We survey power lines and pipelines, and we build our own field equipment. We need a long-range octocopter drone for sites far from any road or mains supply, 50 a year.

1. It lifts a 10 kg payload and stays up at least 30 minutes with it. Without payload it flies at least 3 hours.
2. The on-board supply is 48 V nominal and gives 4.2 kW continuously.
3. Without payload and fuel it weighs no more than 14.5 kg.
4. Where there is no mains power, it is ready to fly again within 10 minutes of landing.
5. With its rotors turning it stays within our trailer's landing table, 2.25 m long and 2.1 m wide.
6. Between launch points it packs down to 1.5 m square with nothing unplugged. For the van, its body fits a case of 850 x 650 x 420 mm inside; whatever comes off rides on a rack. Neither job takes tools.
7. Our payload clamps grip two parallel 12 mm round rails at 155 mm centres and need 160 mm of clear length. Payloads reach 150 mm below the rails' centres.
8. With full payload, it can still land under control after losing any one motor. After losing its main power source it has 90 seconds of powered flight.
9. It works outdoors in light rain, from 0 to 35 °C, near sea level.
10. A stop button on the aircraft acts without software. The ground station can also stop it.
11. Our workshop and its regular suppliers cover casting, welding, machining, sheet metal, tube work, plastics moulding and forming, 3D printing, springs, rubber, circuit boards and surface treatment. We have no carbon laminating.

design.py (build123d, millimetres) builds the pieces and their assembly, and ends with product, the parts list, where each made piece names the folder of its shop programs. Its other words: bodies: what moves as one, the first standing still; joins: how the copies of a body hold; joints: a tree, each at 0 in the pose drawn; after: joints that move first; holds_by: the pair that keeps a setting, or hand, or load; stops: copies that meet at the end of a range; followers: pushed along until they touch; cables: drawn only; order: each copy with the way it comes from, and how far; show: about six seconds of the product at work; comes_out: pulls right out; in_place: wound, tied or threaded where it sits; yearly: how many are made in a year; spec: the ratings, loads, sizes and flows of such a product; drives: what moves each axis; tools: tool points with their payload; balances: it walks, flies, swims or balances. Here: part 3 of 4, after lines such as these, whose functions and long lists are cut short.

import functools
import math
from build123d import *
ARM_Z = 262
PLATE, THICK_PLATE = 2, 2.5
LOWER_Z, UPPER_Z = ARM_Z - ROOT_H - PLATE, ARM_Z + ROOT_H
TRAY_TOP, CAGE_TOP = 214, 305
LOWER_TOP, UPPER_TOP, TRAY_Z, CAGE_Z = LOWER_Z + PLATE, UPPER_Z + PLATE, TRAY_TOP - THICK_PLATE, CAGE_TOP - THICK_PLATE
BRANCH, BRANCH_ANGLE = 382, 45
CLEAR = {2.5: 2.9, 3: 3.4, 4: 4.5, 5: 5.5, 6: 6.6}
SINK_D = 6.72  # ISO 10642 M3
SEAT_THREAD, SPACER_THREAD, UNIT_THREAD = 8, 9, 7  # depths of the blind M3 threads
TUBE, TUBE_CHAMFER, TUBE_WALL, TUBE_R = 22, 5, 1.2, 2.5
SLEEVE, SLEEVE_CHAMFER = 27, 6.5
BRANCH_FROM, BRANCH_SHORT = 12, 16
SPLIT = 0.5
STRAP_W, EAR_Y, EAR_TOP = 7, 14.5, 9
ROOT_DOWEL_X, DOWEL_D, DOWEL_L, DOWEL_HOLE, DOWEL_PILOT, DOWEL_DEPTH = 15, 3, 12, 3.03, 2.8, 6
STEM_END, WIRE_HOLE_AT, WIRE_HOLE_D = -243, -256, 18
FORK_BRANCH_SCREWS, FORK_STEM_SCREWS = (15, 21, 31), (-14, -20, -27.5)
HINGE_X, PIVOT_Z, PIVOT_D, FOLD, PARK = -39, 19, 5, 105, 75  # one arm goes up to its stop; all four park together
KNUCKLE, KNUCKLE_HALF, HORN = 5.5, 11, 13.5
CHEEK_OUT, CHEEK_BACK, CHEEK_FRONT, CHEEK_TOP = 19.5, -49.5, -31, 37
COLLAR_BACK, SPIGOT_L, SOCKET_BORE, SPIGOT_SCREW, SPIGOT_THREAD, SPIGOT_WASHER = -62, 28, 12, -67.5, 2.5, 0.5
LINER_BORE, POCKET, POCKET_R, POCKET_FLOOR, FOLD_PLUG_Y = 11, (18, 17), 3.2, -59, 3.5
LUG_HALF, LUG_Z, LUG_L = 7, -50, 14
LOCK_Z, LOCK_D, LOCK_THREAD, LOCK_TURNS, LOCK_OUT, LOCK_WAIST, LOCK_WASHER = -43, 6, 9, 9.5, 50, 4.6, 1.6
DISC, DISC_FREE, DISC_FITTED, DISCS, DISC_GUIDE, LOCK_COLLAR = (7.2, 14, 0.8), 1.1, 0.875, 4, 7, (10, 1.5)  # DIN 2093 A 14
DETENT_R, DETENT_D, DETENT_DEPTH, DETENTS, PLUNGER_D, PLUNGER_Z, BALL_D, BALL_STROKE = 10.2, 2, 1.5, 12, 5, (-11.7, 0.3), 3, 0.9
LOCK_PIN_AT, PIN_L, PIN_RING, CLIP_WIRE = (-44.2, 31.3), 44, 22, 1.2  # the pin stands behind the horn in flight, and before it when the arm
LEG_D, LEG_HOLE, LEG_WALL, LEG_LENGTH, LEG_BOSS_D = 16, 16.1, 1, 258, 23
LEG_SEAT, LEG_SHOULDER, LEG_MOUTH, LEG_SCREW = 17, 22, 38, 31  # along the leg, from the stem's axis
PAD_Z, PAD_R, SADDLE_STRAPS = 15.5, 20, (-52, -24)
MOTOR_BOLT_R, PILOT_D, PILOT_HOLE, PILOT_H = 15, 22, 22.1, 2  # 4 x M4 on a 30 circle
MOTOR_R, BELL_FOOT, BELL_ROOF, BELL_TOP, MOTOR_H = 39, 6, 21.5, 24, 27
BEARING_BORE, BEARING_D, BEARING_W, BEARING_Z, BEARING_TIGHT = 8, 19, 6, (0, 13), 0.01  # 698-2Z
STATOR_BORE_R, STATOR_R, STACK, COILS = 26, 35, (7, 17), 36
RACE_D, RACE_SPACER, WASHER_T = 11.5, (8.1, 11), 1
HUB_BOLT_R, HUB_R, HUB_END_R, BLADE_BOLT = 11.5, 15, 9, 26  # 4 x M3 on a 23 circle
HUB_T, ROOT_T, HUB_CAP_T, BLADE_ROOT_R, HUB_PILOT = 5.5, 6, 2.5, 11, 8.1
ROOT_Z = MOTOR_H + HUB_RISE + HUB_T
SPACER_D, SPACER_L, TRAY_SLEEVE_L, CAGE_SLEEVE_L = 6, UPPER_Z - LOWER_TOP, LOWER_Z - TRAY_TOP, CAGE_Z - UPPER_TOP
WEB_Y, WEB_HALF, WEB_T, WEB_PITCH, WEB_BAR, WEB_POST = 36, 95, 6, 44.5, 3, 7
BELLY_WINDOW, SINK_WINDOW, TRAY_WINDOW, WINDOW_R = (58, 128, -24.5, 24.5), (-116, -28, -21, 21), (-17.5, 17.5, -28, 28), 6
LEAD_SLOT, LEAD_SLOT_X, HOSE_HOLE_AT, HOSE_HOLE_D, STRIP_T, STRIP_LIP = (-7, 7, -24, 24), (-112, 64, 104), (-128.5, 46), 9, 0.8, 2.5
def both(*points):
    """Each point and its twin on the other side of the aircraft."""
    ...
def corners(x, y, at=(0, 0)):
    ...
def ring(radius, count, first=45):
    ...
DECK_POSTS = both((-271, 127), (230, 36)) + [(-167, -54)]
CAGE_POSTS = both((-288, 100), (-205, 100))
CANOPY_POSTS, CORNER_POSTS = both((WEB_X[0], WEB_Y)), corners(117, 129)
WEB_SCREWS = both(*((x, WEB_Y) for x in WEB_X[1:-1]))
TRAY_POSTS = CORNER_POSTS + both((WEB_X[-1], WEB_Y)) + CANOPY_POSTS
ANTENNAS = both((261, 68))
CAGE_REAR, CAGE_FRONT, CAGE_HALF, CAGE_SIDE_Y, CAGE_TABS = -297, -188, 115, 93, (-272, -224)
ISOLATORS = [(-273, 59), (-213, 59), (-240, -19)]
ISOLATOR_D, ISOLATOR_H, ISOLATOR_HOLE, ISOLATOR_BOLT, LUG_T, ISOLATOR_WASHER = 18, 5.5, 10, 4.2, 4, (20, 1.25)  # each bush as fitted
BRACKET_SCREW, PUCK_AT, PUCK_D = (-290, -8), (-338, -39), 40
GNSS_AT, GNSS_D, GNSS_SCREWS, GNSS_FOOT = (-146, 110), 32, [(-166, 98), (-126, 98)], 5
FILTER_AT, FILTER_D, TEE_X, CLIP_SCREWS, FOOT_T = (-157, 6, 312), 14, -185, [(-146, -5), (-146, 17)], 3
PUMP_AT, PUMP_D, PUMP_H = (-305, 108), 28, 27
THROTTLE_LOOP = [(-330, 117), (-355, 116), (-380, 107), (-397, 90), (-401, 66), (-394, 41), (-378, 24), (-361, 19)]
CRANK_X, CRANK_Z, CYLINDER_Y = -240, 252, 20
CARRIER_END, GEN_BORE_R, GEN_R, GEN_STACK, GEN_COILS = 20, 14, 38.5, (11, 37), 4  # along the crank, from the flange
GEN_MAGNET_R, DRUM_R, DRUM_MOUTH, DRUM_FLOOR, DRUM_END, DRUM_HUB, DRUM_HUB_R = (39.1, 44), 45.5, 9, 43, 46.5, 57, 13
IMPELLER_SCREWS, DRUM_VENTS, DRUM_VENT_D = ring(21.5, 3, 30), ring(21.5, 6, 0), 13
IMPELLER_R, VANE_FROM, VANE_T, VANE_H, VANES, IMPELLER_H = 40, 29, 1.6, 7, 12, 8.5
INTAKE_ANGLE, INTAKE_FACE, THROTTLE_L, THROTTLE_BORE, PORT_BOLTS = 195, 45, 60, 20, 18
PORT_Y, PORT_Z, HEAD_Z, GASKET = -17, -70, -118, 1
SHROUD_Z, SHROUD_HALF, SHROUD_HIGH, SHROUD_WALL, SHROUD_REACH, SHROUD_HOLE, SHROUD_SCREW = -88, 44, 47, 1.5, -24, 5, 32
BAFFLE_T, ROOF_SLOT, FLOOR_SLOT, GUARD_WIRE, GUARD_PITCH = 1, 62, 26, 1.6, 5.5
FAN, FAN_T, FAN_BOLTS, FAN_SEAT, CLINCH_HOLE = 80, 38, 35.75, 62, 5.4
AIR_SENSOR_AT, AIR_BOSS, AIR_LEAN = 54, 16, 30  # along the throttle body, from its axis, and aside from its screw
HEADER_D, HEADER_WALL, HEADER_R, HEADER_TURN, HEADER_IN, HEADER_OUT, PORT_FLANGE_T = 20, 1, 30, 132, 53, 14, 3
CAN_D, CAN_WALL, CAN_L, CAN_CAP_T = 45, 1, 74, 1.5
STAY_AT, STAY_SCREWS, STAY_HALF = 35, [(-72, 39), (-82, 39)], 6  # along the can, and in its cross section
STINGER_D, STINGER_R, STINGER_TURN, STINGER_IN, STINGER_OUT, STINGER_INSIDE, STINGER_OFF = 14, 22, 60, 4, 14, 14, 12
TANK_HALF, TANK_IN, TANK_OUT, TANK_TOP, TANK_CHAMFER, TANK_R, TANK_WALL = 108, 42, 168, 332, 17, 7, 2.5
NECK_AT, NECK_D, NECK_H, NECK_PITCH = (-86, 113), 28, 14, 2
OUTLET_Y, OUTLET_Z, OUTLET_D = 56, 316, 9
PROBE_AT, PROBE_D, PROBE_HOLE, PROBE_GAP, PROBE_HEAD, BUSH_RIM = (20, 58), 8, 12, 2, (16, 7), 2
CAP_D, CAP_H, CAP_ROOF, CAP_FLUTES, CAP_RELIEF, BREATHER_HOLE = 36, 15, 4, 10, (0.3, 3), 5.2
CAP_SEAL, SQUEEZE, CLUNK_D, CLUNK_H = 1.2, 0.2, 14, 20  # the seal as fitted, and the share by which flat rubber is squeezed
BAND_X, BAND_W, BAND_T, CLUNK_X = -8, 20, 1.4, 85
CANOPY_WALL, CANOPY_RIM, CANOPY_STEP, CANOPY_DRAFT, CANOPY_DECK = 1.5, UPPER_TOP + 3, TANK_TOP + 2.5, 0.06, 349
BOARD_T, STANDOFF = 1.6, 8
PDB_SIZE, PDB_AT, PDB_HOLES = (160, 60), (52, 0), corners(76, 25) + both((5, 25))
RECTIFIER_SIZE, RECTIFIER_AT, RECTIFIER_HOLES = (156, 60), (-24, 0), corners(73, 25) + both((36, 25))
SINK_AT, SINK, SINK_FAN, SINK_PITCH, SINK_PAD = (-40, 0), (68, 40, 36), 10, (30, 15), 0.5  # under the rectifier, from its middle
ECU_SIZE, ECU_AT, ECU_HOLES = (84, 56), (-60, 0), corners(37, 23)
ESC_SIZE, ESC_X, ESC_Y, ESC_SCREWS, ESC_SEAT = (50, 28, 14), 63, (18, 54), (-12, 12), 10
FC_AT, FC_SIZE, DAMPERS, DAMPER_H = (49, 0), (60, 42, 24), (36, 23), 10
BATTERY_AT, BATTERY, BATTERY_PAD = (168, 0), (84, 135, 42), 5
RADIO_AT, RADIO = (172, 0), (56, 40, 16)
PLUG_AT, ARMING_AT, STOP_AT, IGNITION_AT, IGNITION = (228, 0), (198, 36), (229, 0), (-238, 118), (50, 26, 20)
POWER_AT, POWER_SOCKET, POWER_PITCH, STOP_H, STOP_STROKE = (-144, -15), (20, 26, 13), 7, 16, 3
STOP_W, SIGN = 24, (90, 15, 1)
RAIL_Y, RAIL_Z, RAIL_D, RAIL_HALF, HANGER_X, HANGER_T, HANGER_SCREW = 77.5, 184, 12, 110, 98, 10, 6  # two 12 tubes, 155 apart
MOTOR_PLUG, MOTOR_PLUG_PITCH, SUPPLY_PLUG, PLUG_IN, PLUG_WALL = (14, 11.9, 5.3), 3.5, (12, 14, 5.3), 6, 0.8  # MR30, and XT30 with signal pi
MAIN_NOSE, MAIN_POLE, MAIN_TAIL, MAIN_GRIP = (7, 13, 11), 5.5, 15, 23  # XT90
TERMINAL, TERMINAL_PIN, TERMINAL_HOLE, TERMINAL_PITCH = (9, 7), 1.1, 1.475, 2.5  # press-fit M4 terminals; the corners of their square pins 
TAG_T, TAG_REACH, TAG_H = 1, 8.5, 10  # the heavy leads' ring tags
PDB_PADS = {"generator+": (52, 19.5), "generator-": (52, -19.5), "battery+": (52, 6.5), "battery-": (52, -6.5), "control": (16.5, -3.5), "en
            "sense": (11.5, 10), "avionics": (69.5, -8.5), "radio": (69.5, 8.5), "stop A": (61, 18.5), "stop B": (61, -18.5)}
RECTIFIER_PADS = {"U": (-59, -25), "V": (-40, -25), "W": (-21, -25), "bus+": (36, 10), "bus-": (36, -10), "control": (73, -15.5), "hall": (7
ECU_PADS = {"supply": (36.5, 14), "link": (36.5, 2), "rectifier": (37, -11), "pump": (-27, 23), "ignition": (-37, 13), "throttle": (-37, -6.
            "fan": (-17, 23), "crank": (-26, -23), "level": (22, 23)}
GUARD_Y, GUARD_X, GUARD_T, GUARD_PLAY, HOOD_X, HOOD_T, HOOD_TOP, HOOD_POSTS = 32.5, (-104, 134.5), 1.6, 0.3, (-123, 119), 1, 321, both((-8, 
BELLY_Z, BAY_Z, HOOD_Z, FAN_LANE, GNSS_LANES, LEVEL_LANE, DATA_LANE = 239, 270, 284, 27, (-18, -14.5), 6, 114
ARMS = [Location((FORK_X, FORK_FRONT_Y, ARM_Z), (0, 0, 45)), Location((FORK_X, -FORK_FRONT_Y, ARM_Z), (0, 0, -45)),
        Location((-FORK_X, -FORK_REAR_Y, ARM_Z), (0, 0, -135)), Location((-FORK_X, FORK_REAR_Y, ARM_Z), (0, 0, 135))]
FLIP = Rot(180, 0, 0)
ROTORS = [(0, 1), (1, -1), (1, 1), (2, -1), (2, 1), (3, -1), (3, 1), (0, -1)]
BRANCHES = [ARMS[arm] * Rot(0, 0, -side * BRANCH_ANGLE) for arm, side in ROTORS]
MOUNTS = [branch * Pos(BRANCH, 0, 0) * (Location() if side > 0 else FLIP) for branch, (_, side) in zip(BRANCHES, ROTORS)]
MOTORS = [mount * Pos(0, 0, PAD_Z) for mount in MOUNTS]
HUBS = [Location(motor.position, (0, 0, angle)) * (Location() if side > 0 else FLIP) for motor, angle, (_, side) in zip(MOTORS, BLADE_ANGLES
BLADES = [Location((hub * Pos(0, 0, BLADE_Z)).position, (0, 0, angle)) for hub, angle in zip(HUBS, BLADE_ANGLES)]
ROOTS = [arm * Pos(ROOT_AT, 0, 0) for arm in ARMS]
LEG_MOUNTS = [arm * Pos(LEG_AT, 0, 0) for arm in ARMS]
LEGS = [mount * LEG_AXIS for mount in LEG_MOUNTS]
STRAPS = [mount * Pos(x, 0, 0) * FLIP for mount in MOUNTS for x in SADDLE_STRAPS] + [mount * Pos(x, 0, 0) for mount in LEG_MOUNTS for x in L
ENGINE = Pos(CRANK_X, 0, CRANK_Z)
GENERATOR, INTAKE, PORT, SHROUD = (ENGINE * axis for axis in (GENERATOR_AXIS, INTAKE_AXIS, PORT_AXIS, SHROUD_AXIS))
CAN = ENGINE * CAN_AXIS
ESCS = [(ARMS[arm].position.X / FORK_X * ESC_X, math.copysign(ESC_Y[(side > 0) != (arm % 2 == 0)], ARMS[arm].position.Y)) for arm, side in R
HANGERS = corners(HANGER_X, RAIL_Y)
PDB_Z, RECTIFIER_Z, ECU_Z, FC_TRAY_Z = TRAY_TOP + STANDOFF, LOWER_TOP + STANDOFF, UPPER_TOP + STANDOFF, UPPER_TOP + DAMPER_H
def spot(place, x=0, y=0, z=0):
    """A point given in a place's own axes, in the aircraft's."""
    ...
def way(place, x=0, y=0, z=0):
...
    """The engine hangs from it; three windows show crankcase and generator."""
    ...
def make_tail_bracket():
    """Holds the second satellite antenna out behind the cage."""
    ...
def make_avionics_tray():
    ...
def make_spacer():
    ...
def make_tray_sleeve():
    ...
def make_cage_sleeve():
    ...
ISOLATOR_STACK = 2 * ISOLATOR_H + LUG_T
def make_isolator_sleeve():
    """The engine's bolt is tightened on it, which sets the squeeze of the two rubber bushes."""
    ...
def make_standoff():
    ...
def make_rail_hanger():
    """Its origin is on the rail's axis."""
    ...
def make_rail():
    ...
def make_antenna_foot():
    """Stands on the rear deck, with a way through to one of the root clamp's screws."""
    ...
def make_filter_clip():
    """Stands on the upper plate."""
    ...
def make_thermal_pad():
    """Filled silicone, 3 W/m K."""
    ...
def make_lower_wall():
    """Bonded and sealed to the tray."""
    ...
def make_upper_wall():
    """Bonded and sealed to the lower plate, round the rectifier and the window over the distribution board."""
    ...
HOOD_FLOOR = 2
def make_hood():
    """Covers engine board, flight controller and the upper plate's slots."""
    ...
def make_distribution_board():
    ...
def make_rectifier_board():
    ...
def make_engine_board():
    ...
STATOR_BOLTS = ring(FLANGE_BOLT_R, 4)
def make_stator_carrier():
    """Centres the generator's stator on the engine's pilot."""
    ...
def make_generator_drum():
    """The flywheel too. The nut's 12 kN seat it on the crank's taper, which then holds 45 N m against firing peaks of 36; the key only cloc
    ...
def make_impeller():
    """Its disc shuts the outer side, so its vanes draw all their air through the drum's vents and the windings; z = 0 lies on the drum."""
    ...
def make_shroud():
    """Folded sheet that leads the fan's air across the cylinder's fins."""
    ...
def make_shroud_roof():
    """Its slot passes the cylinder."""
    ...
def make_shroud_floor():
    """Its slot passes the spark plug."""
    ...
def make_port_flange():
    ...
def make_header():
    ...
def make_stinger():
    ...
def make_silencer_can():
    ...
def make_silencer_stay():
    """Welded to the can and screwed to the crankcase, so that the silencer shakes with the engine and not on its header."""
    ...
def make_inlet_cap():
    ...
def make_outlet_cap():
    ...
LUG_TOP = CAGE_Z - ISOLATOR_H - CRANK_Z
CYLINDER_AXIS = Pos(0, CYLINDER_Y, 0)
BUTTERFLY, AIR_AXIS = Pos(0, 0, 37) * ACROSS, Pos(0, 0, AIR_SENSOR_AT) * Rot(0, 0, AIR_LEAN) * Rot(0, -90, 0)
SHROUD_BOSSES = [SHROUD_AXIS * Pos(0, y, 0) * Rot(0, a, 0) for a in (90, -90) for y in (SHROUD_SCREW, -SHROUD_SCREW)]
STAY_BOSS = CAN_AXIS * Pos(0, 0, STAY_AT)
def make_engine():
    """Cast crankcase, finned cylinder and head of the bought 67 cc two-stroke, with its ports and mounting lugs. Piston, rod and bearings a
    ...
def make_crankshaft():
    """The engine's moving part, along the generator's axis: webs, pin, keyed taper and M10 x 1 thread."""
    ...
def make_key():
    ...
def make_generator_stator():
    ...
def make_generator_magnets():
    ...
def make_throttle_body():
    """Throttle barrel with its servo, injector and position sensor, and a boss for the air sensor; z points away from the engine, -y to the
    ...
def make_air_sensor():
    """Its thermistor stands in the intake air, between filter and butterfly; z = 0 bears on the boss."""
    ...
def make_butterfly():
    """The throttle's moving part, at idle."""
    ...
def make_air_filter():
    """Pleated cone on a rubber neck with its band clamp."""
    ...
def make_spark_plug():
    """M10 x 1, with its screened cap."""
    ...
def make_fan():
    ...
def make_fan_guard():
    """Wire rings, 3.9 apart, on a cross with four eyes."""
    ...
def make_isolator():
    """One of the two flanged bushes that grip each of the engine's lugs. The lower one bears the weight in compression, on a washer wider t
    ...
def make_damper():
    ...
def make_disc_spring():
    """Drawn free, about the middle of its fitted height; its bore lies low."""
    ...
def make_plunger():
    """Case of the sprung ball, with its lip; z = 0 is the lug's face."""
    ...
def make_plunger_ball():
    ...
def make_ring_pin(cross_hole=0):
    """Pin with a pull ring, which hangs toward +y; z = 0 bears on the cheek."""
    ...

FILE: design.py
def make_pivot_clip():
    """R-clip: its straight leg goes through the pivot pin along y, and its bent leg springs over it."""
    with BuildPart() as clip:
        with BuildLine() as wire:
            FilletPolyline((0, -7), (0, 17), (7, 17), (7, 10), (1.4, 3.2), (3.7, 0), (1.4, -3.2), (3.2, -7), radius=1.5)
        with BuildSketch(Plane.XZ.offset(7)):
            Circle(CLIP_WIRE / 2)
        sweep(path=wire.line)
    return clip.part


def cased(size, threads=(), radius=3):
    """A bought box on z = 0, with M3 threads in its base."""
    with BuildPart() as unit:
        block(-size[0] / 2, size[0] / 2, -size[1] / 2, size[1] / 2, 0, size[2], radius)
        chamfer(unit.edges().group_by(Axis.Z)[-1], 1)
        if threads:
            drill(3, 0, UNIT_THREAD, threads)
    return unit.part


MOTOR_SEAT, SUPPLY_SEAT = (Rot(0, 0, a) * Pos(ESC_SIZE[0] / 2, 0, ESC_SIZE[2] / 2) for a in (0, 180))


def make_plug(size):
    with BuildPart() as plug:
        extrude(plug_section(size, 0), size[0], dir=(1, 0, 0))
    return plug.part


def plug_collar(size, seat):
    plane = Plane(seat * Plane.YZ.location)
    extrude(plug_section(size, PLUG_WALL, plane), PLUG_IN, dir=way(seat, x=1))
    extrude(plug_section(size, -0.02, plane), PLUG_IN, dir=way(seat, x=1), mode=Mode.SUBTRACT)


def make_motor_socket():
    with BuildPart() as socket:
        extrude(plug_section(MOTOR_PLUG, PLUG_WALL), MOTOR_PLUG[0] - PLUG_IN, dir=(-1, 0, 0))
        plug_collar(MOTOR_PLUG, Location())
    return socket.part


def make_speed_controller():
    """Finned case with the motor's socket toward +x and the supply's toward -x; two screws hold it from its finned side."""
    case, screws = cased(ESC_SIZE), [(x, 0) for x in ESC_SCREWS]
    with BuildPart() as esc:
        add(case)
        for y in range(-9, 10, 3):
            block(-ESC_SIZE[0], ESC_SIZE[0], y - 0.8, y + 0.8, ESC_SIZE[2] - 3, ESC_SIZE[2], mode=Mode.SUBTRACT)
        drill(CLEAR[3], 0, ESC_SEAT, screws)
        drill(6.6, ESC_SEAT, ESC_SIZE[2], screws)
        plug_collar(MOTOR_PLUG, MOTOR_SEAT)
        plug_collar(SUPPLY_PLUG, SUPPLY_SEAT)
    return esc.part


def make_heat_sink():
    """Finned duct with its fan at the rear, which draws the air through it; z = 0 is the face that takes the heat."""
    (length, wide, high), end = SINK, Pos(-SINK[0] / 2, 0, -SINK[2] / 2) * ALONG
    with BuildPart() as sink:
        block(-length / 2 - SINK_FAN, length / 2, -wide / 2, wide / 2, -high, 0)
        with Locations([(0, y, 1.5 - high) for y in range(-16, 17, 4)]):
            Box(length, 2.8, high - UNIT_THREAD - 2.5, align=ON, mode=Mode.SUBTRACT)
        drill(high - 3, -SINK_FAN, 0, place=end)
        rod(16, -SINK_FAN, 0, place=end)
        drill(3, -UNIT_THREAD, 0, corners(*SINK_PITCH))
    return sink.part


def make_generator_socket():
    """Panel socket for the generator's three phases and its Hall sensors; its mouth faces -x."""
    (length, wide, high), ear = POWER_SOCKET, UNIT_PITCH["power"]
    with BuildPart() as socket:
        block(-length / 2, length / 2, -wide / 2, wide / 2, 0, high, 1)
        block(-4, 4, -ear - 4, ear + 4, 0, UNIT_THREAD, 3)
        block(-length / 2, 0, 1.5 - wide / 2, wide / 2 - 1.5, 1.5, high - 1.5, mode=Mode.SUBTRACT)
        drill(3, 0, UNIT_THREAD, both((0, ear)))
    return socket.part


def make_generator_plug():
    length, wide, high = POWER_SOCKET
    with BuildPart() as plug:
        block(-length - 4, 0, 1.48 - wide / 2, wide / 2 - 1.48, 1.48, high - 1.48)
    return plug.part


def make_throttle_plug():
    """The in-line connector in the throttle's lead."""
    with BuildPart() as plug:
        revolve(profile([(1.5, -10), (2.5, -10), (3.6, -7), (3.6, -0.5), (3, -0.5), (3, 0.5), (3.6, 0.5), (3.6, 7), (2.5, 10), (1.5, 10)]), Axis.Z)
    return plug.part


def make_stop_switch():
    """Case of the latching stop button."""
    case = cased((STOP_W, 2 * UNIT_PITCH["stop"] + 10, STOP_H), both((0, UNIT_PITCH["stop"])))
    with BuildPart() as switch:
        add(case)
        drill(10.1, 4, STOP_H)
        drill(14, 7 - STOP_STROKE, 9)
    return switch.part


def make_stop_button():
    under = STOP_H + STOP_STROKE + 0.5
    with BuildPart() as button:
        revolve(profile([(0, 7), (6.8, 7), (6.8, 9), (5, 9), (5, under), (12, under), (12, under + 7, 4), (0, under + 8)]), Axis.Z)
    return button.part


def make_warning_sign():
    """Taped to the front of the stop button's case, clear of the button; z = 0 is the plate above."""
    wide, high, thick = SIGN
    with BuildPart() as sign:
        block(STOP_W / 2, STOP_W / 2 + thick, -wide / 2, wide / 2, (STOP_H - high) / 2, (STOP_H + high) / 2)
    return sign.part


def make_flight_controller():
    with BuildPart() as unit:
        block(-FC_SIZE[0] / 2, FC_SIZE[0] / 2, -FC_SIZE[1] / 2, FC_SIZE[1] / 2, 0, 12, 3)
        block(-19, 19, -19, 19, 12, FC_SIZE[2], 4)
    return unit.part


def make_radio():
    return cased(RADIO, pair((0, 0), x=UNIT_PITCH["radio"]))


def make_ignition():
    return cased(IGNITION, pair((0, 0), x=UNIT_PITCH["ignition"]))

def make_battery():
    """With its balance and data socket at the rear."""
    case = cased(BATTERY, radius=4)
    with BuildPart() as pack:
        add(case)
        block(-BATTERY[0] / 2 - 4, 0, -48, -14, 24, 32, 1)
    return pack.part


def make_battery_pad():
    with BuildPart() as pad:
        block(2 - BATTERY[0] / 2, BATTERY[0] / 2 - 2, -48, 48, 0, BATTERY_PAD, 5)
    return pad.part


def make_main_socket():
    """Panel socket whose flange lies behind the plate, on z = 0; its mouth faces +z."""
    x, y, high = MAIN_NOSE
    with BuildPart() as socket:
        block(-8, 8, -22, 22, -UNIT_THREAD, 0, 3)
        block(-x, x, -y, y, 0, high, 3)
        block(2 - x, x - 2, 2 - y, y - 2, PLATE, high, 2, mode=Mode.SUBTRACT)
        rod(6, -MAIN_TAIL, 0, both((0, MAIN_POLE)))
        drill(3, -UNIT_THREAD, 0, both((0, UNIT_PITCH["plug"])))
    return socket.part


def make_main_plug():
    x, y, high = MAIN_NOSE
    with BuildPart() as plug:
        block(1.98 - x, x - 1.98, 1.98 - y, y - 1.98, PLATE, high, 2)
        block(1 - x, x - 1, 1 - y, y - 1, high, MAIN_GRIP, 3)
    return plug.part


def make_arming_plug():
    """A plug whose two poles are bridged, with a ring for the finger."""
    body = make_main_plug()
    with BuildPart() as plug:
        add(body)
        rod(28, -2.5, 2.5, place=Pos(0, 0, MAIN_GRIP + 10) * ALONG)
        drill(20, -2.5, 2.5, place=Pos(0, 0, MAIN_GRIP + 10) * ALONG)
    return plug.part


def make_terminal():
    """Sixteen pins are pressed into the distribution board; z = 0 lies on it."""
    wide, high = TERMINAL
    with BuildPart() as terminal:
        block(-wide / 2, wide / 2, -wide / 2, wide / 2, 0, high, 0.3)
        with Locations([(x, y, -3.5) for x, y in TERMINAL_PINS]):
            Box(TERMINAL_PIN, TERMINAL_PIN, 3.5, align=ON)
        drill(4, 0.5, high)
    return terminal.part


def make_ring_tag():
    """Right-angled; its crimp barrel stands toward +x of the screw."""
    with BuildPart() as tag:
        rod(TERMINAL[0], 0, TAG_T)
        block(0, TAG_REACH, -3, 3, 0, TAG_T)
        rod(6.4, 0, TAG_H, [(TAG_REACH, 0)])
        drill(4.2, TAG_T, TAG_H, [(TAG_REACH, 0)])
        drill(4.3, 0, TAG_T)
    return tag.part


def make_fuel_pump():
    with BuildPart() as pump:
        rod(PUMP_D, 0, PUMP_H)
        chamfer(pump.edges().group_by(Axis.Z)[-1], 1.5)
        drill(3, 0, UNIT_THREAD, both((0, UNIT_PITCH["pump"])))
    return pump.part


def make_deck_antenna():
    with BuildPart() as antenna:
        revolve(profile([(0, 0), (GNSS_D / 2, 0), (GNSS_D / 2, 12), (GNSS_D / 2 - 2, 36, 5), (0, 36)]), Axis.Z)
    return antenna.part


def make_tail_antenna():
    with BuildPart() as antenna:
        revolve(profile([(0, 0), (PUCK_D / 2, 0), (PUCK_D / 2, 14, 2.5), (0, 14)]), Axis.Z)
        drill(3, 0, UNIT_THREAD, pair((0, 0), x=UNIT_PITCH["antenna"]))
    return antenna.part


def make_whip():
    with BuildPart() as whip:
        revolve(profile([(0, -10), (3, -10), (3, 0), (5.5, 0), (5.5, 22), (4.5, 26), (3.5, 140, 3), (0, 140)]), Axis.Z)
    return whip.part


def make_breather():
    """Lets air in, lets vapour out from 0.05 bar, and shuts when the tank is upside down; it seals under its head."""
    with BuildPart() as vent:
        rod(5, -10, 0)
        rod(8, 0, 2)
        drill(1, -10, 2)
    return vent.part


def flat_rubber(fitted):
    """Where the faces of a rubber seal lie before it is squeezed to this thickness."""
    over = fitted * SQUEEZE / (1 - SQUEEZE) / 2
    return -over, fitted + over


def make_cap_seal():
    with BuildPart() as seal:
        rod(NECK_D, *flat_rubber(CAP_SEAL))
        drill(20, *flat_rubber(CAP_SEAL))
    return seal.part


def make_gasket(z0, z1):
    with BuildPart() as gasket:
        block(-14, 14, -PORT_BOLTS - 6, PORT_BOLTS + 6, z0, z1, 7)
        drill(THROTTLE_BORE, z0, z1)
        drill(CLEAR[4], z0, z1, both((0, PORT_BOLTS)))
    return gasket.part


def make_edge_strip(window, plate):
    """Keeps hoses and leads off a window's cut edge."""
    grown = lambda by: [side + sign * by for side, sign in zip(window, (-1, 1, -1, 1))]
    with BuildPart() as strip:
        block(*window, 0, plate, WINDOW_R)
        block(*grown(STRIP_LIP), plate, plate + STRIP_T, WINDOW_R + STRIP_LIP)
        block(*grown(-STRIP_T), 0, plate + STRIP_T, WINDOW_R - STRIP_T, mode=Mode.SUBTRACT)
    return strip.part


def make_round_grommet(hole):
    with BuildPart() as grommet:
        rod(hole, 0, PLATE)
        rod(hole + 2 * STRIP_LIP, PLATE, PLATE + STRIP_T)
        drill(hole - 2 * STRIP_T, 0, PLATE + STRIP_T)
    return grommet.part


def make_tank_outlet():
    """Push-in rubber bung with a shut-off coupling; its barb springs out behind the wall. z = 0 is the tank's outside."""
    r = 1.04 * OUTLET_D / 2
    with BuildPart() as outlet:
        revolve(profile([(1.5, -7), (4, -7), (r + 0.8, -TANK_WALL - 0.3), (r, -TANK_WALL - 0.3), (r, 0), (7, 0), (7, 3), (4.5, 3), (4.5, 12), (1.5, 12)]), Axis.Z)
    return outlet.part


def make_probe_bush():
    """The probe spreads it in the tank's top; z = 0 is the tank's outside."""
    r, bore = 1.04 * PROBE_HOLE / 2, 0.97 * PROBE_D / 2
    with BuildPart() as bush:
        revolve(profile([(bore, -7), (PROBE_HOLE / 2 - 0.5, -7), (r + 0.8, -TANK_WALL - 0.3), (r, -TANK_WALL - 0.3), (r, 0), (PROBE_HEAD[0] / 2, 0), (PROBE_HEAD[0] / 2, BUSH_RIM), (bore, BUSH_RIM)]), Axis.Z)
    return bush.part


def make_level_probe():
    """A tube round a rod, open at its foot just over the tank's floor: the fuel between them is read by its capacitance, from empty to full. z = 0 is the tank's outside."""
    foot = TRAY_TOP + TANK_WALL + PROBE_GAP - TANK_TOP
    with BuildPart() as probe:
        rod(PROBE_D, foot, BUSH_RIM)
        chamfer(probe.edges().group_by(Axis.Z)[0], LEAD)
        rod(PROBE_HEAD[0], BUSH_RIM, BUSH_RIM + PROBE_HEAD[1])
        drill(PROBE_D - 1.2, foot, -8)
        drill(1.5, 0, PROBE_D, place=Pos(0, 0, -10) * ALONG)
        rod(3, foot, -8)
    return probe.part


def make_clunk():
    """Felt-covered weight on a limp hose that reaches both ends of the tank. It slides with the fuel, and passes no air while its felt is wet."""
    with BuildPart() as clunk:
        revolve(profile([(0, 0), (CLUNK_D / 2, 0, 1), (CLUNK_D / 2, CLUNK_H - 6, 1), (3, CLUNK_H - 4), (3, CLUNK_H), (0, CLUNK_H)]), Axis.Z)
    return clunk.part


TEE_NECK = FILTER_AT[0] - 8 - TEE_X


def make_fuel_tee():
    with BuildPart() as tee:
        rod(7.5, -7, 7, place=ACROSS)
        rod(7, 0, TEE_NECK, place=Rot(0, 90, 0))
        rod(5, TEE_NECK, TEE_NECK + 5, place=Rot(0, 90, 0))
        drill(3, -7, 7, place=ACROSS)
        drill(3, 0, TEE_NECK + 5, place=Rot(0, 90, 0))
    return tee.part


def make_fuel_filter():
    with BuildPart() as inline:
        revolve(profile([(2.5, -8), (4, -8), (FILTER_D / 2, -4), (FILTER_D / 2, 4), (4, 8), (1.5, 8), (1.5, -2), (2.5, -2)]), Axis.Z)
    return inline.part


def band(points, plane):
    """A closed strap round these corners (u, v, radius)."""
    inside = outline(points, plane)
    with BuildPart() as strap:
        extrude(offset(inside, BAND_T, mode=Mode.PRIVATE), BAND_W / 2, both=True)
        extrude(inside, BAND_W / 2, both=True, mode=Mode.SUBTRACT)
    return strap.part


def make_tank_strap():
    return band([(TANK_IN, TRAY_Z), (TANK_OUT, TRAY_Z), (TANK_OUT, TANK_TOP, TANK_R), (TANK_IN, TANK_TOP, TANK_R)], Plane.YZ)


def make_battery_strap():
    x, top = BATTERY[0] / 2, UPPER_TOP + BATTERY_PAD + BATTERY[2]
    return band([(-x, UPPER_Z), (x, UPPER_Z), (x, top), (-x, top)], Plane.XZ)


# ---------------------------------------------------------------- standard parts
KEY_SIZE = {"ISO4762": {2.5: 2, 3: 2.5, 4: 3}, "ISO7380": {3: 2, 4: 2.5, 5: 3}, "ISO10642": {3: 2}}


@functools.cache
def make_screw(standard, d, length):
    r = d / 2
    head = {"ISO4762": [(r, 0), (0.75 * d + 0.5, 0), (0.75 * d + 0.5, d - 0.3), (0.75 * d + 0.2, d), (0, d)],
            "ISO7380": [(r, 0), (0.95 * d, 0), (0.95 * d, 0.08 * d), (0.75 * d, 0.36 * d), (0.42 * d, 0.55 * d), (0, 0.55 * d)],
            "ISO10642": [(r, r - SINK_D / 2), (SINK_D / 2, 0), (0, 0)],
            "ISO4026": [(r, 0), (0, 0)],
            "thumb": [(r, 0), (6.5, 0), (6.5, 4), (5.5, 5), (0, 5)]}[standard]
    with BuildPart() as screw:
        revolve(profile([(0, -length), (r - 0.12 * d, -length), (r, 0.12 * d - length), *head]), Axis.Z)
        if standard in KEY_SIZE or standard == "ISO4026":
            with BuildSketch(Plane.XY.offset(head[-1][1])):
                RegularPolygon(KEY_SIZE.get(standard, {4: 2})[d] / 2, 6, major_radius=False)
            extrude(amount=-0.45 * d, mode=Mode.SUBTRACT)
    return screw.part


@functools.cache
def make_nut(d, across, height, collar=0):
    """With collar, a nut with a nylon insert."""
    with BuildPart() as nut:
        with BuildSketch():
            RegularPolygon(across / 2, 6, major_radius=False)
            Circle(d / 2, mode=Mode.SUBTRACT)
        extrude(amount=height)
        if collar:
            rod(across - 0.4, height, height + collar)
            drill(d, height, height + collar)
    return nut.part


def make_clinch_nut():
    with BuildPart() as nut:
        revolve(profile([(2, -0.9), (CLINCH_HOLE / 2, -0.9), (CLINCH_HOLE / 2, 0), (3.95, 0), (3.95, 2), (2, 2)]), Axis.Z)
    return nut.part


def make_ring(inside, outside, height):
    """A washer, or a bearing's ring."""
    with BuildPart() as part:
        rod(outside, 0, height)
        drill(inside, 0, height)
    return part.part


def make_dowel():
    with BuildPart() as dowel:
        rod(DOWEL_D, 0, DOWEL_L)
        chamfer(dowel.edges().filter_by(GeomType.CIRCLE), 0.3)
    return dowel.part


# ---------------------------------------------------------------- where the copies stand
def at(points, z, turn=Location()):
    return [Pos(x, y, z) * turn for x, y in points]


def on(places, points, z, turn=Location()):
    return [place * local for place in places for local in at(points, z, turn)]


O = [(0, 0)]
NECKS = [Pos(x, y, TANK_TOP + NECK_H) for x, y in both(NECK_AT)]
OUTLETS = at(both((-TANK_HALF, OUTLET_Y)), OUTLET_Z, Rot(0, -90, 0))
PIVOTS = [arm * Pos(HINGE_X, 0, PIVOT_Z) * ACROSS for arm in ARMS]
LOCK_PINS = [arm * Pos(LOCK_PIN_AT[0], 0, LOCK_PIN_AT[1]) * ACROSS * Rot(0, 180, 0) for arm in ARMS]
LOCKS = on(ARMS, [(HINGE_X + LUG_L, 0)], LOCK_Z, ALONG)
FOLD_PLUGS = [arm * seat for arm in ARMS for seat in FOLD_SOCKETS]
PLUNGERS, PROBES = on(LOCKS, [(-DETENT_R, 0)], 0), at(both(PROBE_AT), TANK_TOP)
DISC_PLACES = [lock * Pos(0, 0, LOCK_WASHER + (k + 0.5) * DISC_FITTED) * Rot(180 * k, 0, 0) for lock in LOCKS for k in range(DISCS)]
TERMINALS = at(shifted([PDB_PADS[name] for name in POLES], PDB_AT), PDB_Z + BOARD_T)
TAGS = [place * Pos(0, 0, TERMINAL[1]) * Rot(0, 0, 180 * name.startswith("generator")) for place, name in zip(TERMINALS, POLES)]
ROOF, FLOOR = (SHROUD * Plane((0, y, 0), x_dir=(0, 0, 1), z_dir=(0, 1, 0)).location for y in (-SHROUD_HIGH - BAFFLE_T, SHROUD_HIGH))
AIR_SENSOR = INTAKE * AIR_AXIS * Pos(0, 0, AIR_BOSS)
MOTOR_SOCKETS = on(MOUNTS, [(-PLUG_IN, 0)], 0)
BLACK_SCREWS = [p for p in FORK_SCREWS if math.hypot(*p) > FORK_BRANCH_SCREWS[-1] - 1]
BRIGHT_SCREWS = [p for p in FORK_SCREWS if p not in BLACK_SCREWS]
CLUNKS = at(both((CLUNK_X, NECK_AT[1])), TRAY_TOP + TANK_WALL + 0.1)
ESC_PLACES = [Pos(x, y, TRAY_Z) * Rot(0, 0, 180 * (x < 0)) * FLIP for x, y in ESCS]
LEG_PINS = on(LEGS, O, LEG_SCREW, ACROSS)
FAN_PLACE = SHROUD * Pos(0, 0, FAN_SEAT)
PLUG_PLACE = ENGINE * CYLINDER_AXIS * Pos(0, 0, HEAD_Z) * FLIP
STINGER = CAN * Pos(STINGER_OFF, 0, CAN_L + 2 * CAN_CAP_T - STINGER_INSIDE) * Rot(0, 0, 180)
TEE, FUEL_FILTER = Pos(TEE_X, *FILTER_AT[1:]), Pos(FILTER_AT) * Rot(0, 90, 0)
STANDOFFS = at(PDB_POSTS, TRAY_TOP) + at(RECTIFIER_POSTS, LOWER_TOP) + at(ECU_POSTS, UPPER_TOP)
SINK_PLACE, STOP = Pos(RECTIFIER_AT) * Pos(*SINK_AT, RECTIFIER_Z - SINK_PAD), Pos(*STOP_AT, LOWER_Z) * FLIP
LOOP_PLUG = Plane((Vector(*THROTTLE_LOOP[1], CRANK_Z) + Vector(*THROTTLE_LOOP[2], CRANK_Z)) / 2, z_dir=Vector(THROTTLE_LOOP[2]) - Vector(THROTTLE_LOOP[1])).location
MOUNT_FOOT = CAGE_Z - ISOLATOR_STACK
UPRIGHT = Rot(90, 0, 0) * Pos(0, 0, -PLATE / 2)
HUB_TOP = ROOT_Z + ROOT_T + HUB_CAP_T

if __name__ == "__main__":
    def copies(piece, places):
        return [place * piece for place in places]

    assembly = Compound(children=[
        Pos(0, 0, LOWER_Z) * make_lower_plate(),  # Lower plate-1
        Pos(0, 0, UPPER_Z) * make_upper_plate(),  # Upper plate-1
        Pos(*HOSE_HOLE_AT, UPPER_Z) * make_round_grommet(HOSE_HOLE_D),  # Hose grommet-1
        *copies(make_edge_strip(LEAD_SLOT, PLATE), [Pos(x, 0, UPPER_Z) for x in LEAD_SLOT_X]),  # Slot grommet
        Pos(0, 0, LOWER_Z) * make_edge_strip(BELLY_WINDOW, PLATE),  # Belly grommet-1
        Pos(0, 0, TRAY_Z) * make_edge_strip(TRAY_WINDOW, THICK_PLATE),  # Tray grommet-1
        *copies(make_round_grommet(WIRE_HOLE_D), at(WIRE_HOLES, LOWER_Z)),  # Wire grommet
        Pos(0, 0, TRAY_Z) * make_tank_tray(),  # Tank tray-1
        Pos(0, 0, CAGE_Z) * make_cage_plate(),  # Cage plate-1
        Pos(0, 0, CAGE_Z - PLATE) * make_tail_bracket(),  # Tail bracket-1
        Pos(*FC_AT, FC_TRAY_Z) * make_avionics_tray(),  # Avionics tray-1
        *copies(make_spine_web(), at(both((0, WEB_Y)), LOWER_TOP)),  # Spine web
        *copies(make_cage_side(), at(both((0, CAGE_SIDE_Y)), UPPER_TOP, UPRIGHT)),  # Cage side
        *copies(make_spacer(), at(DECK_POSTS + CAGE_POSTS + CORNER_POSTS, LOWER_TOP) + at(HOOD_POSTS, UPPER_TOP)),  # Spacer
        *copies(make_tray_sleeve(), at(TRAY_POSTS, TRAY_TOP)),  # Tray sleeve
        *copies(make_cage_sleeve(), at(CAGE_POSTS, UPPER_TOP)),  # Cage sleeve
        *copies(make_screw("ISO7380", 3, 10), at(DECK_POSTS + CAGE_POSTS + WEB_SCREWS, LOWER_Z, FLIP) + at(DECK_POSTS + TRAY_POSTS[:6] + WEB_SCREWS, UPPER_TOP)),  # Frame screw
        *copies(make_screw("ISO4762", 3, 40), at(TRAY_POSTS, TRAY_Z, FLIP)),  # Tray bolt
        *copies(make_screw("ISO4762", 3, 35), at(CAGE_POSTS, CAGE_TOP)),  # Cage bolt
        *copies(make_root_top(), ROOTS),  # Root top
        *copies(make_root_bottom(), [root * FLIP for root in ROOTS]),  # Root bottom
        *copies(make_dowel(), on(ROOTS, CLAMP_DOWELS, -SPLIT - DOWEL_DEPTH)),  # Root dowel
        *copies(make_screw("ISO4762", 3, 25), at(ROOT_BOLTS, LOWER_Z, FLIP)),  # Root bolt
        *copies(make_screw("ISO7380", 3, 8), at(ROOT_SCREWS, UPPER_TOP)),  # Root screw
        *copies(make_rail_hanger(), at(HANGERS, RAIL_Z)),  # Rail hanger
        *copies(make_rail(), at(both((0, RAIL_Y)), RAIL_Z, Rot(0, 90, 0))),  # Rail
        *copies(make_screw("ISO4026", 4, 6), at(HANGERS, RAIL_Z - RAIL_D / 2 - 6, FLIP)),  # Rail screw
        *copies(make_screw("ISO10642", 3, 8), at(TRAY_SCREWS, TRAY_TOP)),  # Tray screw

        *copies(make_stem(), on(ARMS, [(STEM_END, 0)], 0)),  # Stem
        *copies(make_stem_grommet(), on(ARMS, [(STEM_END, 0)], 0, Rot(0, 90, 0))),  # Stem grommet
        *copies(make_hinge_socket(), ARMS),  # Hinge socket
        *copies(make_cable_liner(), on(ARMS, [(COLLAR_BACK - SPIGOT_L, 0)], 0, ALONG)),  # Cable liner
        *copies(make_socket_holder(), ARMS),  # Socket holder
        *copies(make_motor_socket(), FOLD_PLUGS),  # Fold socket
        *copies(make_screw("ISO4762", SPIGOT_THREAD, 5), on(ARMS, [(SPIGOT_SCREW, 0)], -TUBE / 2 - SPIGOT_WASHER, FLIP)),  # Socket screw
        *copies(make_ring(2.7, 6, SPIGOT_WASHER), on(ARMS, [(SPIGOT_SCREW, 0)], -TUBE / 2, FLIP)),  # Socket washer
        *copies(make_ring_pin(CLIP_WIRE + 0.3), on(PIVOTS, O, CHEEK_OUT)),  # Pivot pin
        *copies(make_pivot_clip(), on(PIVOTS, O, -CHEEK_OUT - CLIP_WIRE)),  # Pivot clip
        *copies(make_ring_pin(), on(LOCK_PINS, O, CHEEK_OUT)),  # Lock pin
        *copies(make_leg_mount(), LEG_MOUNTS),  # Leg mount
        *copies(make_leg(), on(LEGS, O, LEG_SEAT)),  # Leg
        *copies(make_foot(), on(LEGS, O, LEG_SEAT + LEG_LENGTH)),  # Foot
        *copies(make_screw("ISO4762", 3, 30), on(LEG_PINS, O, LEG_BOSS_D / 2)),  # Leg bolt
        *copies(make_nut(3, 5.5, 2.4, 1.6), on(LEG_PINS, O, -LEG_BOSS_D / 2, FLIP)),  # Leg nut

        *copies(make_fork_top(), ARMS),  # Fork top
        *copies(make_fork_bottom(), [arm * FLIP for arm in ARMS]),  # Fork bottom
        *copies(make_pivot_bush(), [pivot * turn * Pos(0, 0, -KNUCKLE_HALF) for pivot in PIVOTS for turn in (Location(), FLIP)]),  # Pivot bush
        *copies(make_screw("ISO7380", 3, 30), on(ARMS, BRIGHT_SCREWS, SLEEVE / 2)),  # Fork screw
        *copies(make_screw("ISO7380", 3, 30), on(ARMS, BLACK_SCREWS, SLEEVE / 2)),  # Branch screw
        *copies(make_plug(MOTOR_PLUG), FOLD_PLUGS),  # Fold plug
        *copies(make_lock_screw(), LOCKS),  # Lock screw
        *copies(make_lock_knob(), LOCKS),  # Lock knob
        *copies(make_disc_spring(), DISC_PLACES),  # Disc spring
        *copies(make_ring(6.4, 12, LOCK_WASHER), LOCKS),  # Lock washer
        *copies(make_plunger(), PLUNGERS),  # Plunger
        *copies(make_plunger_ball(), PLUNGERS),  # Plunger ball
        *copies(make_branch(), on(BRANCHES, [(BRANCH_FROM, 0)], 0)),  # Branch
        *copies(make_tube_cap(), on(MOUNTS, [(-BRANCH_SHORT, 0)], 0)),  # Tube cap
        *copies(make_motor_socket(), MOTOR_SOCKETS),  # Motor socket
        *copies(make_motor_saddle(), MOUNTS),  # Motor saddle
        *copies(make_clamp_strap(), STRAPS),  # Clamp strap
        *copies(make_screw("ISO4762", 3, 16), on(STRAPS, both((0, EAR_Y)), EAR_TOP)),  # Strap screw

        *copies(make_motor_base(), MOTORS),  # Motor base
        *copies(make_motor_stator(), MOTORS),  # Motor stator
        *copies(make_ring(12, BEARING_D, BEARING_W), [motor * Pos(0, 0, z) for motor in MOTORS for z in BEARING_Z]),  # Bearing outer ring
        *copies(make_ring(BEARING_BORE, RACE_D, BEARING_W), [motor * Pos(0, 0, z) for motor in MOTORS for z in BEARING_Z]),  # Bearing inner ring
        *copies(make_screw("ISO4762", 4, 10), on(MOUNTS, ring(MOTOR_BOLT_R, 4), TUBE / 2, FLIP)),  # Motor screw
        *copies(make_motor_bell(), HUBS),  # Motor bell
        *copies(make_motor_magnets(), HUBS),  # Motor magnets
        *copies(make_motor_shaft(), HUBS),  # Motor shaft
        *copies(make_bearing_spacer(), HUBS),  # Bearing spacer
        *copies(make_ring(5.3, 10, WASHER_T), on(HUBS, O, -WASHER_T)),  # Shaft washer
        *copies(make_screw("ISO7380", 5, 8), on(HUBS, O, -WASHER_T, FLIP) + on(HUBS, O, MOTOR_H + HUB_T)),  # Shaft screw
        *copies(make_hub(), on(HUBS, O, MOTOR_H)),  # Hub
        *copies(make_hub_cap(), on(HUBS, O, HUB_TOP - HUB_CAP_T)),  # Hub cap
        *copies(make_blade_cw(), [blade * Rot(0, 0, a) for blade in BLADES[0::2] for a in (0, 180)]),  # Blade CW
        *copies(make_blade_ccw(), [blade * Rot(0, 0, a) for blade in BLADES[1::2] for a in (0, 180)]),  # Blade CCW
        *copies(make_blade_sleeve(), on(HUBS, pair((0, 0), x=BLADE_BOLT), ROOT_Z)),  # Blade sleeve
        *copies(make_screw("ISO7380", 3, 35), on(HUBS, ring(HUB_BOLT_R, 4), HUB_TOP)),  # Hub screw
        *copies(make_screw("ISO4762", 4, 14), on(HUBS, pair((0, 0), x=BLADE_BOLT), HUB_TOP)),  # Blade bolt

        ENGINE * make_engine(),  # Engine-1
        GENERATOR * make_crankshaft(),  # Crankshaft-1
        GENERATOR * make_stator_carrier(),  # Stator carrier-1
        *copies(make_screw("ISO4762", 4, 45), on([GENERATOR], STATOR_BOLTS, GEN_STACK[1])),  # Carrier screw
        GENERATOR * make_generator_stator(),  # Generator stator-1
        GENERATOR * make_generator_drum(),  # Generator drum-1
        GENERATOR * make_generator_magnets(),  # Generator magnets-1
        GENERATOR * make_key(),  # Key-1
        GENERATOR * Pos(0, 0, DRUM_HUB) * make_nut(10, 16, 8.4),  # Crank nut-1
        GENERATOR * Pos(0, 0, DRUM_END) * make_impeller(),  # Impeller-1
        *copies(make_screw("ISO7380", 3, 12), on([GENERATOR], IMPELLER_SCREWS, DRUM_END + IMPELLER_H)),  # Impeller screw
        INTAKE * Pos(0, 0, -GASKET) * Rot(0, 0, 90) * make_gasket(*flat_rubber(GASKET)),  # Intake gasket-1

        INTAKE * make_throttle_body(),  # Throttle body-1
        INTAKE * make_butterfly(),  # Butterfly-1
        AIR_SENSOR * make_air_sensor(),  # Air sensor-1
        INTAKE * Pos(0, 0, THROTTLE_L) * make_air_filter(),  # Air filter-1
        PORT * Pos(0, 0, -GASKET) * make_gasket(0, GASKET),  # Exhaust gasket-1
        PORT * make_port_flange(),  # Port flange-1
        PORT * Pos(0, 0, 1) * make_header(),  # Header-1
        CAN * make_inlet_cap(),  # Inlet cap-1
        CAN * Pos(0, 0, CAN_CAP_T) * make_silencer_can(),  # Silencer can-1
        CAN * Pos(0, 0, CAN_CAP_T + CAN_L) * make_outlet_cap(),  # Outlet cap-1
        STINGER * make_stinger(),  # Stinger-1
        ENGINE * STAY_BOSS * make_silencer_stay(),  # Silencer stay-1
        *copies(make_screw("ISO4762", 4, 10), on([INTAKE], pair((0, 0), x=PORT_BOLTS), 4) + on([PORT], both((0, PORT_BOLTS)), PORT_FLANGE_T) + on([ENGINE * STAY_BOSS], STAY_SCREWS, CAN_CAP_T)),  # Port screw
        LOOP_PLUG * make_throttle_plug(),  # Throttle plug-1
        PLUG_PLACE * make_spark_plug(),  # Spark plug-1
        SHROUD * make_shroud(),  # Shroud-1
        ROOF * make_shroud_roof(),  # Shroud roof-1
        FLOOR * make_shroud_floor(),  # Shroud floor-1
        *copies(make_clinch_nut(), on([FAN_PLACE], corners(FAN_BOLTS, FAN_BOLTS), -SHROUD_WALL, FLIP)),  # Fan nut
        FAN_PLACE * make_fan(),  # Cooling fan-1
        FAN_PLACE * Pos(0, 0, FAN_T) * make_fan_guard(),  # Fan guard-1
        *copies(make_screw("ISO4762", 4, 45), on([FAN_PLACE], corners(FAN_BOLTS, FAN_BOLTS), FAN_T + GUARD_WIRE)),  # Fan screw
        *copies(make_screw("ISO7380", 4, 8), on([ENGINE * boss for boss in SHROUD_BOSSES], O, SHROUD_HALF + SHROUD_WALL)),  # Engine screw
        *copies(make_isolator(), at(ISOLATORS, CRANK_Z + LUG_TOP) + at(ISOLATORS, CRANK_Z + LUG_TOP - LUG_T, FLIP)),  # Isolator
        *copies(make_isolator_sleeve(), at(ISOLATORS, MOUNT_FOOT)),  # Isolator sleeve
        *copies(make_screw("ISO7380", 4, 25), at(ISOLATORS, CAGE_TOP)),  # Isolator bolt
        *copies(make_ring(4.3, *ISOLATOR_WASHER), at(ISOLATORS, MOUNT_FOOT, FLIP)),  # Isolator washer
        *copies(make_nut(4, 7, 3.2, 1.8), at(ISOLATORS, MOUNT_FOOT - ISOLATOR_WASHER[1], FLIP)),  # Isolator nut
        Pos(*BRACKET_SCREW, CAGE_TOP) * make_screw("ISO7380", 4, 12),  # Bracket screw-1
        Pos(*BRACKET_SCREW, CAGE_Z - PLATE) * FLIP * make_nut(4, 7, 3.2, 1.8),  # Bracket nut-1
        Pos(*IGNITION_AT, LOWER_Z) * FLIP * make_ignition(),  # Ignition-1
        Pos(*PUMP_AT, LOWER_TOP) * make_fuel_pump(),  # Fuel pump-1

        Pos(0, 0, TRAY_TOP) * make_left_tank(),  # Left tank-1
        Pos(0, 0, TRAY_TOP) * make_right_tank(),  # Right tank-1
        *copies(make_filler_neck(), on(NECKS, O, -NECK_H)),  # Filler neck
        *copies(make_filler_cap(), on(NECKS, O, CAP_SEAL + CAP_ROOF - CAP_H)),  # Filler cap
        *copies(make_cap_seal(), NECKS),  # Cap seal
        *copies(make_breather(), on(NECKS, O, CAP_SEAL + CAP_ROOF)),  # Breather
        *copies(make_nut(5, 8, 4.7), on(NECKS, O, CAP_SEAL, FLIP)),  # Breather nut
        *copies(make_tank_outlet(), OUTLETS),  # Tank outlet
        *copies(make_probe_bush(), PROBES),  # Probe bush
        *copies(make_level_probe(), PROBES),  # Level probe
        *copies(make_clunk(), CLUNKS),  # Clunk
        *copies(make_tank_strap(), [Pos(BAND_X, 0, 0) * Rot(0, 0, a) for a in (0, 180)]),  # Tank strap
        TEE * make_fuel_tee(),  # Fuel tee-1
        FUEL_FILTER * make_fuel_filter(),  # Fuel filter-1
        Pos(0, 0, UPPER_TOP) * make_filter_clip(),  # Filter clip-1
        Location() * make_canopy(),  # Canopy-1
        Location() * make_canopy_hook(),  # Canopy hook-1
        *copies(make_canopy_post(), at(CANOPY_POSTS, UPPER_TOP)),  # Canopy post
        *copies(make_screw("thumb", 3, 8), at(CANOPY_POSTS, CANOPY_DECK)),  # Thumb screw

        Pos(*PDB_AT, PDB_Z) * make_distribution_board(),  # Distribution board-1
        *copies(make_terminal(), TERMINALS),  # Power terminal
        *copies(make_ring_tag(), TAGS),  # Ring tag
        *copies(make_screw("ISO7380", 4, 6), on(TAGS, O, TAG_T)),  # Terminal screw
        Pos(0, 0, TRAY_TOP) * make_lower_wall(),  # Lower wall-1
        Pos(0, 0, LOWER_TOP) * make_upper_wall(),  # Upper wall-1
        Pos(0, 0, UPPER_TOP) * make_hood(),  # Hood-1
        *copies(make_screw("ISO7380", 3, 8), at(HOOD_POSTS, UPPER_Z, FLIP) + at(HOOD_POSTS, UPPER_TOP + SPACER_L + HOOD_FLOOR)),  # Hood screw
        Pos(*RECTIFIER_AT, RECTIFIER_Z) * make_rectifier_board(),  # Rectifier board-1
        SINK_PLACE * make_thermal_pad(),  # Thermal pad-1
        SINK_PLACE * make_heat_sink(),  # Heat sink-1
        *copies(make_screw("ISO7380", 3, 8), on([SINK_PLACE], corners(*SINK_PITCH), SINK_PAD + BOARD_T)),  # Sink screw
        Pos(*POWER_AT, LOWER_TOP) * make_generator_socket(),  # Generator socket-1
        Pos(*POWER_AT, LOWER_TOP) * make_generator_plug(),  # Generator plug-1
        Pos(*ECU_AT, ECU_Z) * make_engine_board(),  # Engine board-1
        *copies(make_standoff(), STANDOFFS),  # Standoff
        *copies(make_screw("ISO7380", 3, 5), on(STANDOFFS, O, STANDOFF + BOARD_T)),  # Board screw
        *copies(make_screw("ISO10642", 3, 6), at(PDB_POSTS, TRAY_Z, FLIP)),  # Sunk screw
        *copies(make_screw("ISO7380", 3, 6), on(STANDOFFS[len(PDB_POSTS):], O, -PLATE, FLIP)),  # Standoff screw
        *copies(make_screw("ISO7380", 3, 5), at(DAMPER_POSTS, UPPER_Z, FLIP) + at(DAMPER_POSTS, FC_TRAY_Z + PLATE)),  # Damper screw
        *copies(make_speed_controller(), ESC_PLACES),  # Speed controller
        *copies(make_screw("ISO7380", 3, 12), on(ESC_PLACES, [(x, 0) for x in ESC_SCREWS], ESC_SEAT)),  # Controller screw
        *copies(make_plug(MOTOR_PLUG), [esc * MOTOR_SEAT for esc in ESC_PLACES] + MOTOR_SOCKETS),  # Motor plug
        *copies(make_plug(SUPPLY_PLUG), [esc * SUPPLY_SEAT for esc in ESC_PLACES]),  # Supply plug
        *copies(make_damper(), at(DAMPER_POSTS, UPPER_TOP)),  # Damper
        Pos(*FC_AT, FC_TRAY_Z + PLATE) * make_flight_controller(),  # Flight controller-1
        Pos(*RADIO_AT, LOWER_TOP) * make_radio(),  # Radio-1
        *copies(make_whip(), at(ANTENNAS, LOWER_Z, FLIP)),  # Whip
        *copies(make_nut(6, 10, 3.2), at(ANTENNAS, LOWER_TOP)),  # Whip nut
        Pos(*BATTERY_AT, UPPER_TOP) * make_battery_pad(),  # Battery pad-1
        Pos(*BATTERY_AT, UPPER_TOP + BATTERY_PAD) * make_battery(),  # Battery-1
        Pos(*BATTERY_AT, 0) * make_battery_strap(),  # Battery strap-1
        *copies(make_main_socket(), [MAIN, ARMING]),  # Main socket
        MAIN * make_main_plug(),  # Main plug-1
        ARMING * make_arming_plug(),  # Arming plug-1
        STOP * make_stop_switch(),  # Stop switch-1
        STOP * make_stop_button(),  # Stop button-1
        STOP * make_warning_sign(),  # Warning sign-1
        Pos(0, 0, UPPER_TOP) * make_antenna_foot(),  # Antenna foot-1
        Pos(*GNSS_AT, UPPER_TOP + GNSS_FOOT) * make_deck_antenna(),  # Deck antenna-1
        *copies(make_screw("ISO7380", 3, 10), at(GNSS_SCREWS + CLIP_SCREWS, UPPER_TOP + FOOT_T)),  # Foot screw
        *copies(make_nut(3, 5.5, 2.4), at(GNSS_SCREWS[1:] + CLIP_SCREWS, UPPER_Z, FLIP)),  # Foot nut
        Pos(*PUCK_AT, CAGE_Z) * make_tail_antenna(),  # Tail antenna-1
        *copies(make_screw("ISO7380", 3, 8), at(UNITS_ABOVE, LOWER_Z, FLIP) + at(UNITS_BELOW, LOWER_TOP) + at(PUCK_SCREWS, CAGE_Z - PLATE, FLIP) + at(PLUG_SCREWS, UPPER_TOP)),  # Unit screw
    ])


# ---------------------------------------------------------------- leads and hoses
def knot(body, point, direction):
    return [body, [round(v, 2) for v in point], [round(v, 4) for v in direction]]


def lead(d, finish, points, bodies=None, radius=None):
    """A cable along these corners, each rounded to radius; bodies names the body of each corner, if it isn't the frame."""
    points, bodies = [Vector(p) for p in points], bodies or ["frame"] * len(points)
    ways = [(b - a).normalized() for a, b in zip(points, points[1:])]
    through = [(bodies[0], points[0], ways[0])]
    for body, corner, before, after in zip(bodies[1:], points[1:], ways, ways[1:]):
        back = (radius or 3.3 * d) * math.tan(math.radians(before.get_angle(after)) / 2)
        through += [(body, corner - before * back, before), (body, corner + after * back, after)] if back > 0.3 else [(body, corner, after)]
    through.append((bodies[-1], points[-1], ways[-1]))
    return {"d": d, "finish": finish, "through": [knot(*point) for point in through]}


def slack(branch, k):
    """A loose coil in the branch, as points and directions. It pays out 57, of which the fold to its stop takes 45."""
    radius, pitch, start, turns = 7.3, 40, 90, 3
    places = [branch * Pos(start + pitch * q / 4, 0, 0) * Rot(120 * k + 90 * q, 0, 0) for q in range(4 * turns + 1)]
    coil = [(spot(place, y=radius), Vector(way(place, pitch, 0, 2 * math.pi * radius)).normalized()) for place in places]
    return [*coil, (spot(places[-1] * Rot(45, 0, 0), pitch / 4, radius), way(branch, x=1))]


def phase(rotor, k):
    """One of a motor's three phases, k = -1, 0 or 1, as three leads: controller to the fold's socket; its plug, unbroken over the hinge, to the branch's end; and from there round to the stator."""
    (number, side), (x, y) = ROTORS[rotor], ESCS[rotor]
    arm, mount, branch, body, across = ARMS[number], MOUNTS[rotor], BRANCHES[rotor], f"arm {number + 1}", k * MOTOR_PLUG_PITCH
    inner, pole, lane, up = -side * 1.6, -side * FOLD_PLUG_Y, -side * 4.6, k * 3.1
    out, level, down = math.copysign(1, x), TRAY_Z - ESC_SIZE[2] / 2, WIRE_HOLE_AT - up
    in_stem = [*((x + out * (ESC_SIZE[0] / 2 + MOTOR_PLUG[0] + run), y + across, level) for run in (0, 7)), (*spot(arm, down, inner)[:2], level), spot(arm, down, inner, up),
               spot(arm, POCKET_FLOOR - 2, inner, up), spot(arm, FOLD_BACK - 1.5, pole, across), spot(arm, FOLD_BACK, pole, across)]
    in_fork = [spot(arm, FOLD_SEAT + MOTOR_PLUG[0], pole, across), spot(arm, -20, pole, across), spot(arm, -abs(lane) * math.tan(math.radians(BRANCH_ANGLE / 2)), lane, up), spot(branch, 50, lane, up)]
    at_end = [spot(mount, -100, across), spot(mount, -MOTOR_PLUG[0], across)]
    at_motor = [spot(mount, x, across, z) for x, z in ((MOTOR_PLUG[0] - PLUG_IN, 0), (20, 0), (55, -2.5), (55, PAD_Z + 2.8), (STATOR_R - 1, PAD_Z + 2.8))]
    over_hinge = lead(3, BLACK, in_fork, ["frame"] + [body] * 3)
    over_hinge["through"] += [knot(body, *point) for point in slack(branch, k)] + lead(3, BLACK, at_end, [body] * 2)["through"]
    return [lead(3, BLACK, in_stem), over_hinge, lead(3, BLACK, at_motor, [body] * len(at_motor))]


def esc_lead(rotor, wire):
    (x, y), (px, py), level = ESCS[rotor], esc_pad(rotor, wire), TRAY_Z - ESC_SIZE[2] / 2
    end, across = x - math.copysign(ESC_SIZE[0] / 2 + SUPPLY_PLUG[0], x), y + math.copysign(1, y) * (-4.5, 0, 4.5)[wire]
    return lead((3, 3, 1.5)[wire], ("red rubber", "black rubber", "white plastic")[wire],
                [(end, across, level), (end - math.copysign(7, x), across, level), (px, py, level), (px, py, PDB_Z)])


def pad(board_at, pads, name, z):
    return lambda up=0, dx=0, dy=0: (board_at[0] + pads[name][0] + dx, board_at[1] + pads[name][1] + dy, z + BOARD_T + up)


PDB = {name: pad(PDB_AT, PDB_PADS, name, PDB_Z) for name in PDB_PADS}
RECTIFIER = {name: pad(RECTIFIER_AT, RECTIFIER_PADS, name, RECTIFIER_Z) for name in RECTIFIER_PADS}
ECU = {name: pad(ECU_AT, ECU_PADS, name, ECU_Z) for name in ECU_PADS}
BLACK, RED, YELLOW = "black rubber", "red rubber", "#d2cc28 plastic"
FC_REAR, FC_FRONT, FC_PORT_Z = FC_AT[0] - FC_SIZE[0] / 2, FC_AT[0] + FC_SIZE[0] / 2, FC_TRAY_Z + PLATE + 7
BATTERY_REAR, BATTERY_FRONT, DECK_Z, OVER_ECU, UNDER_FC = BATTERY_AT[0] - BATTERY[0] / 2, BATTERY_AT[0] + BATTERY[0] / 2, UPPER_Z - 3.2, ECU_Z + 24, HOOD_Z + 1.5
POWER_REAR, POWER_FRONT, POWER_Z = POWER_AT[0] - POWER_SOCKET[0] - 4, POWER_AT[0] + POWER_SOCKET[0] / 2, LOWER_TOP + 5
HALL_START = spot(GENERATOR, *ring(30, 1, 20)[0], GEN_STACK[0] - GEN_COILS)
REAR_SLOT, MIDDLE_SLOT, FRONT_SLOT = LEAD_SLOT_X
BARRELS = {name: spot(tag, TAG_REACH, 0, TAG_T) for name, tag in zip(POLES, TAGS)}
RADIO_TOP, HOSE_Z, PUMP_PORT = LOWER_TOP + RADIO[2], ARM_Z + 2, (PUMP_AT[0] + 7.5, PUMP_AT[1] - 11.8)


def over(point, z):
    return (*point[:2], z)


def from_ecu(name, down, z, *rest, d=2):
    """From the engine board over to the rear slot, down to z between the decks, and on."""
    x, y = REAR_SLOT + down[0], down[1]
    return lead(d, BLACK, [ECU[name](), over(ECU[name](), OVER_ECU), (x, y, OVER_ECU), (x, y, z), *rest])


def to_controller(d, colour, start, z, y, *between):
    """From a plug below, through the front slot, to the flight controller's front."""
    return lead(d, colour, [start, over(start, z), *between, (FRONT_SLOT, y, z), (FRONT_SLOT, y, FC_PORT_Z), (FC_FRONT, y, FC_PORT_Z)])
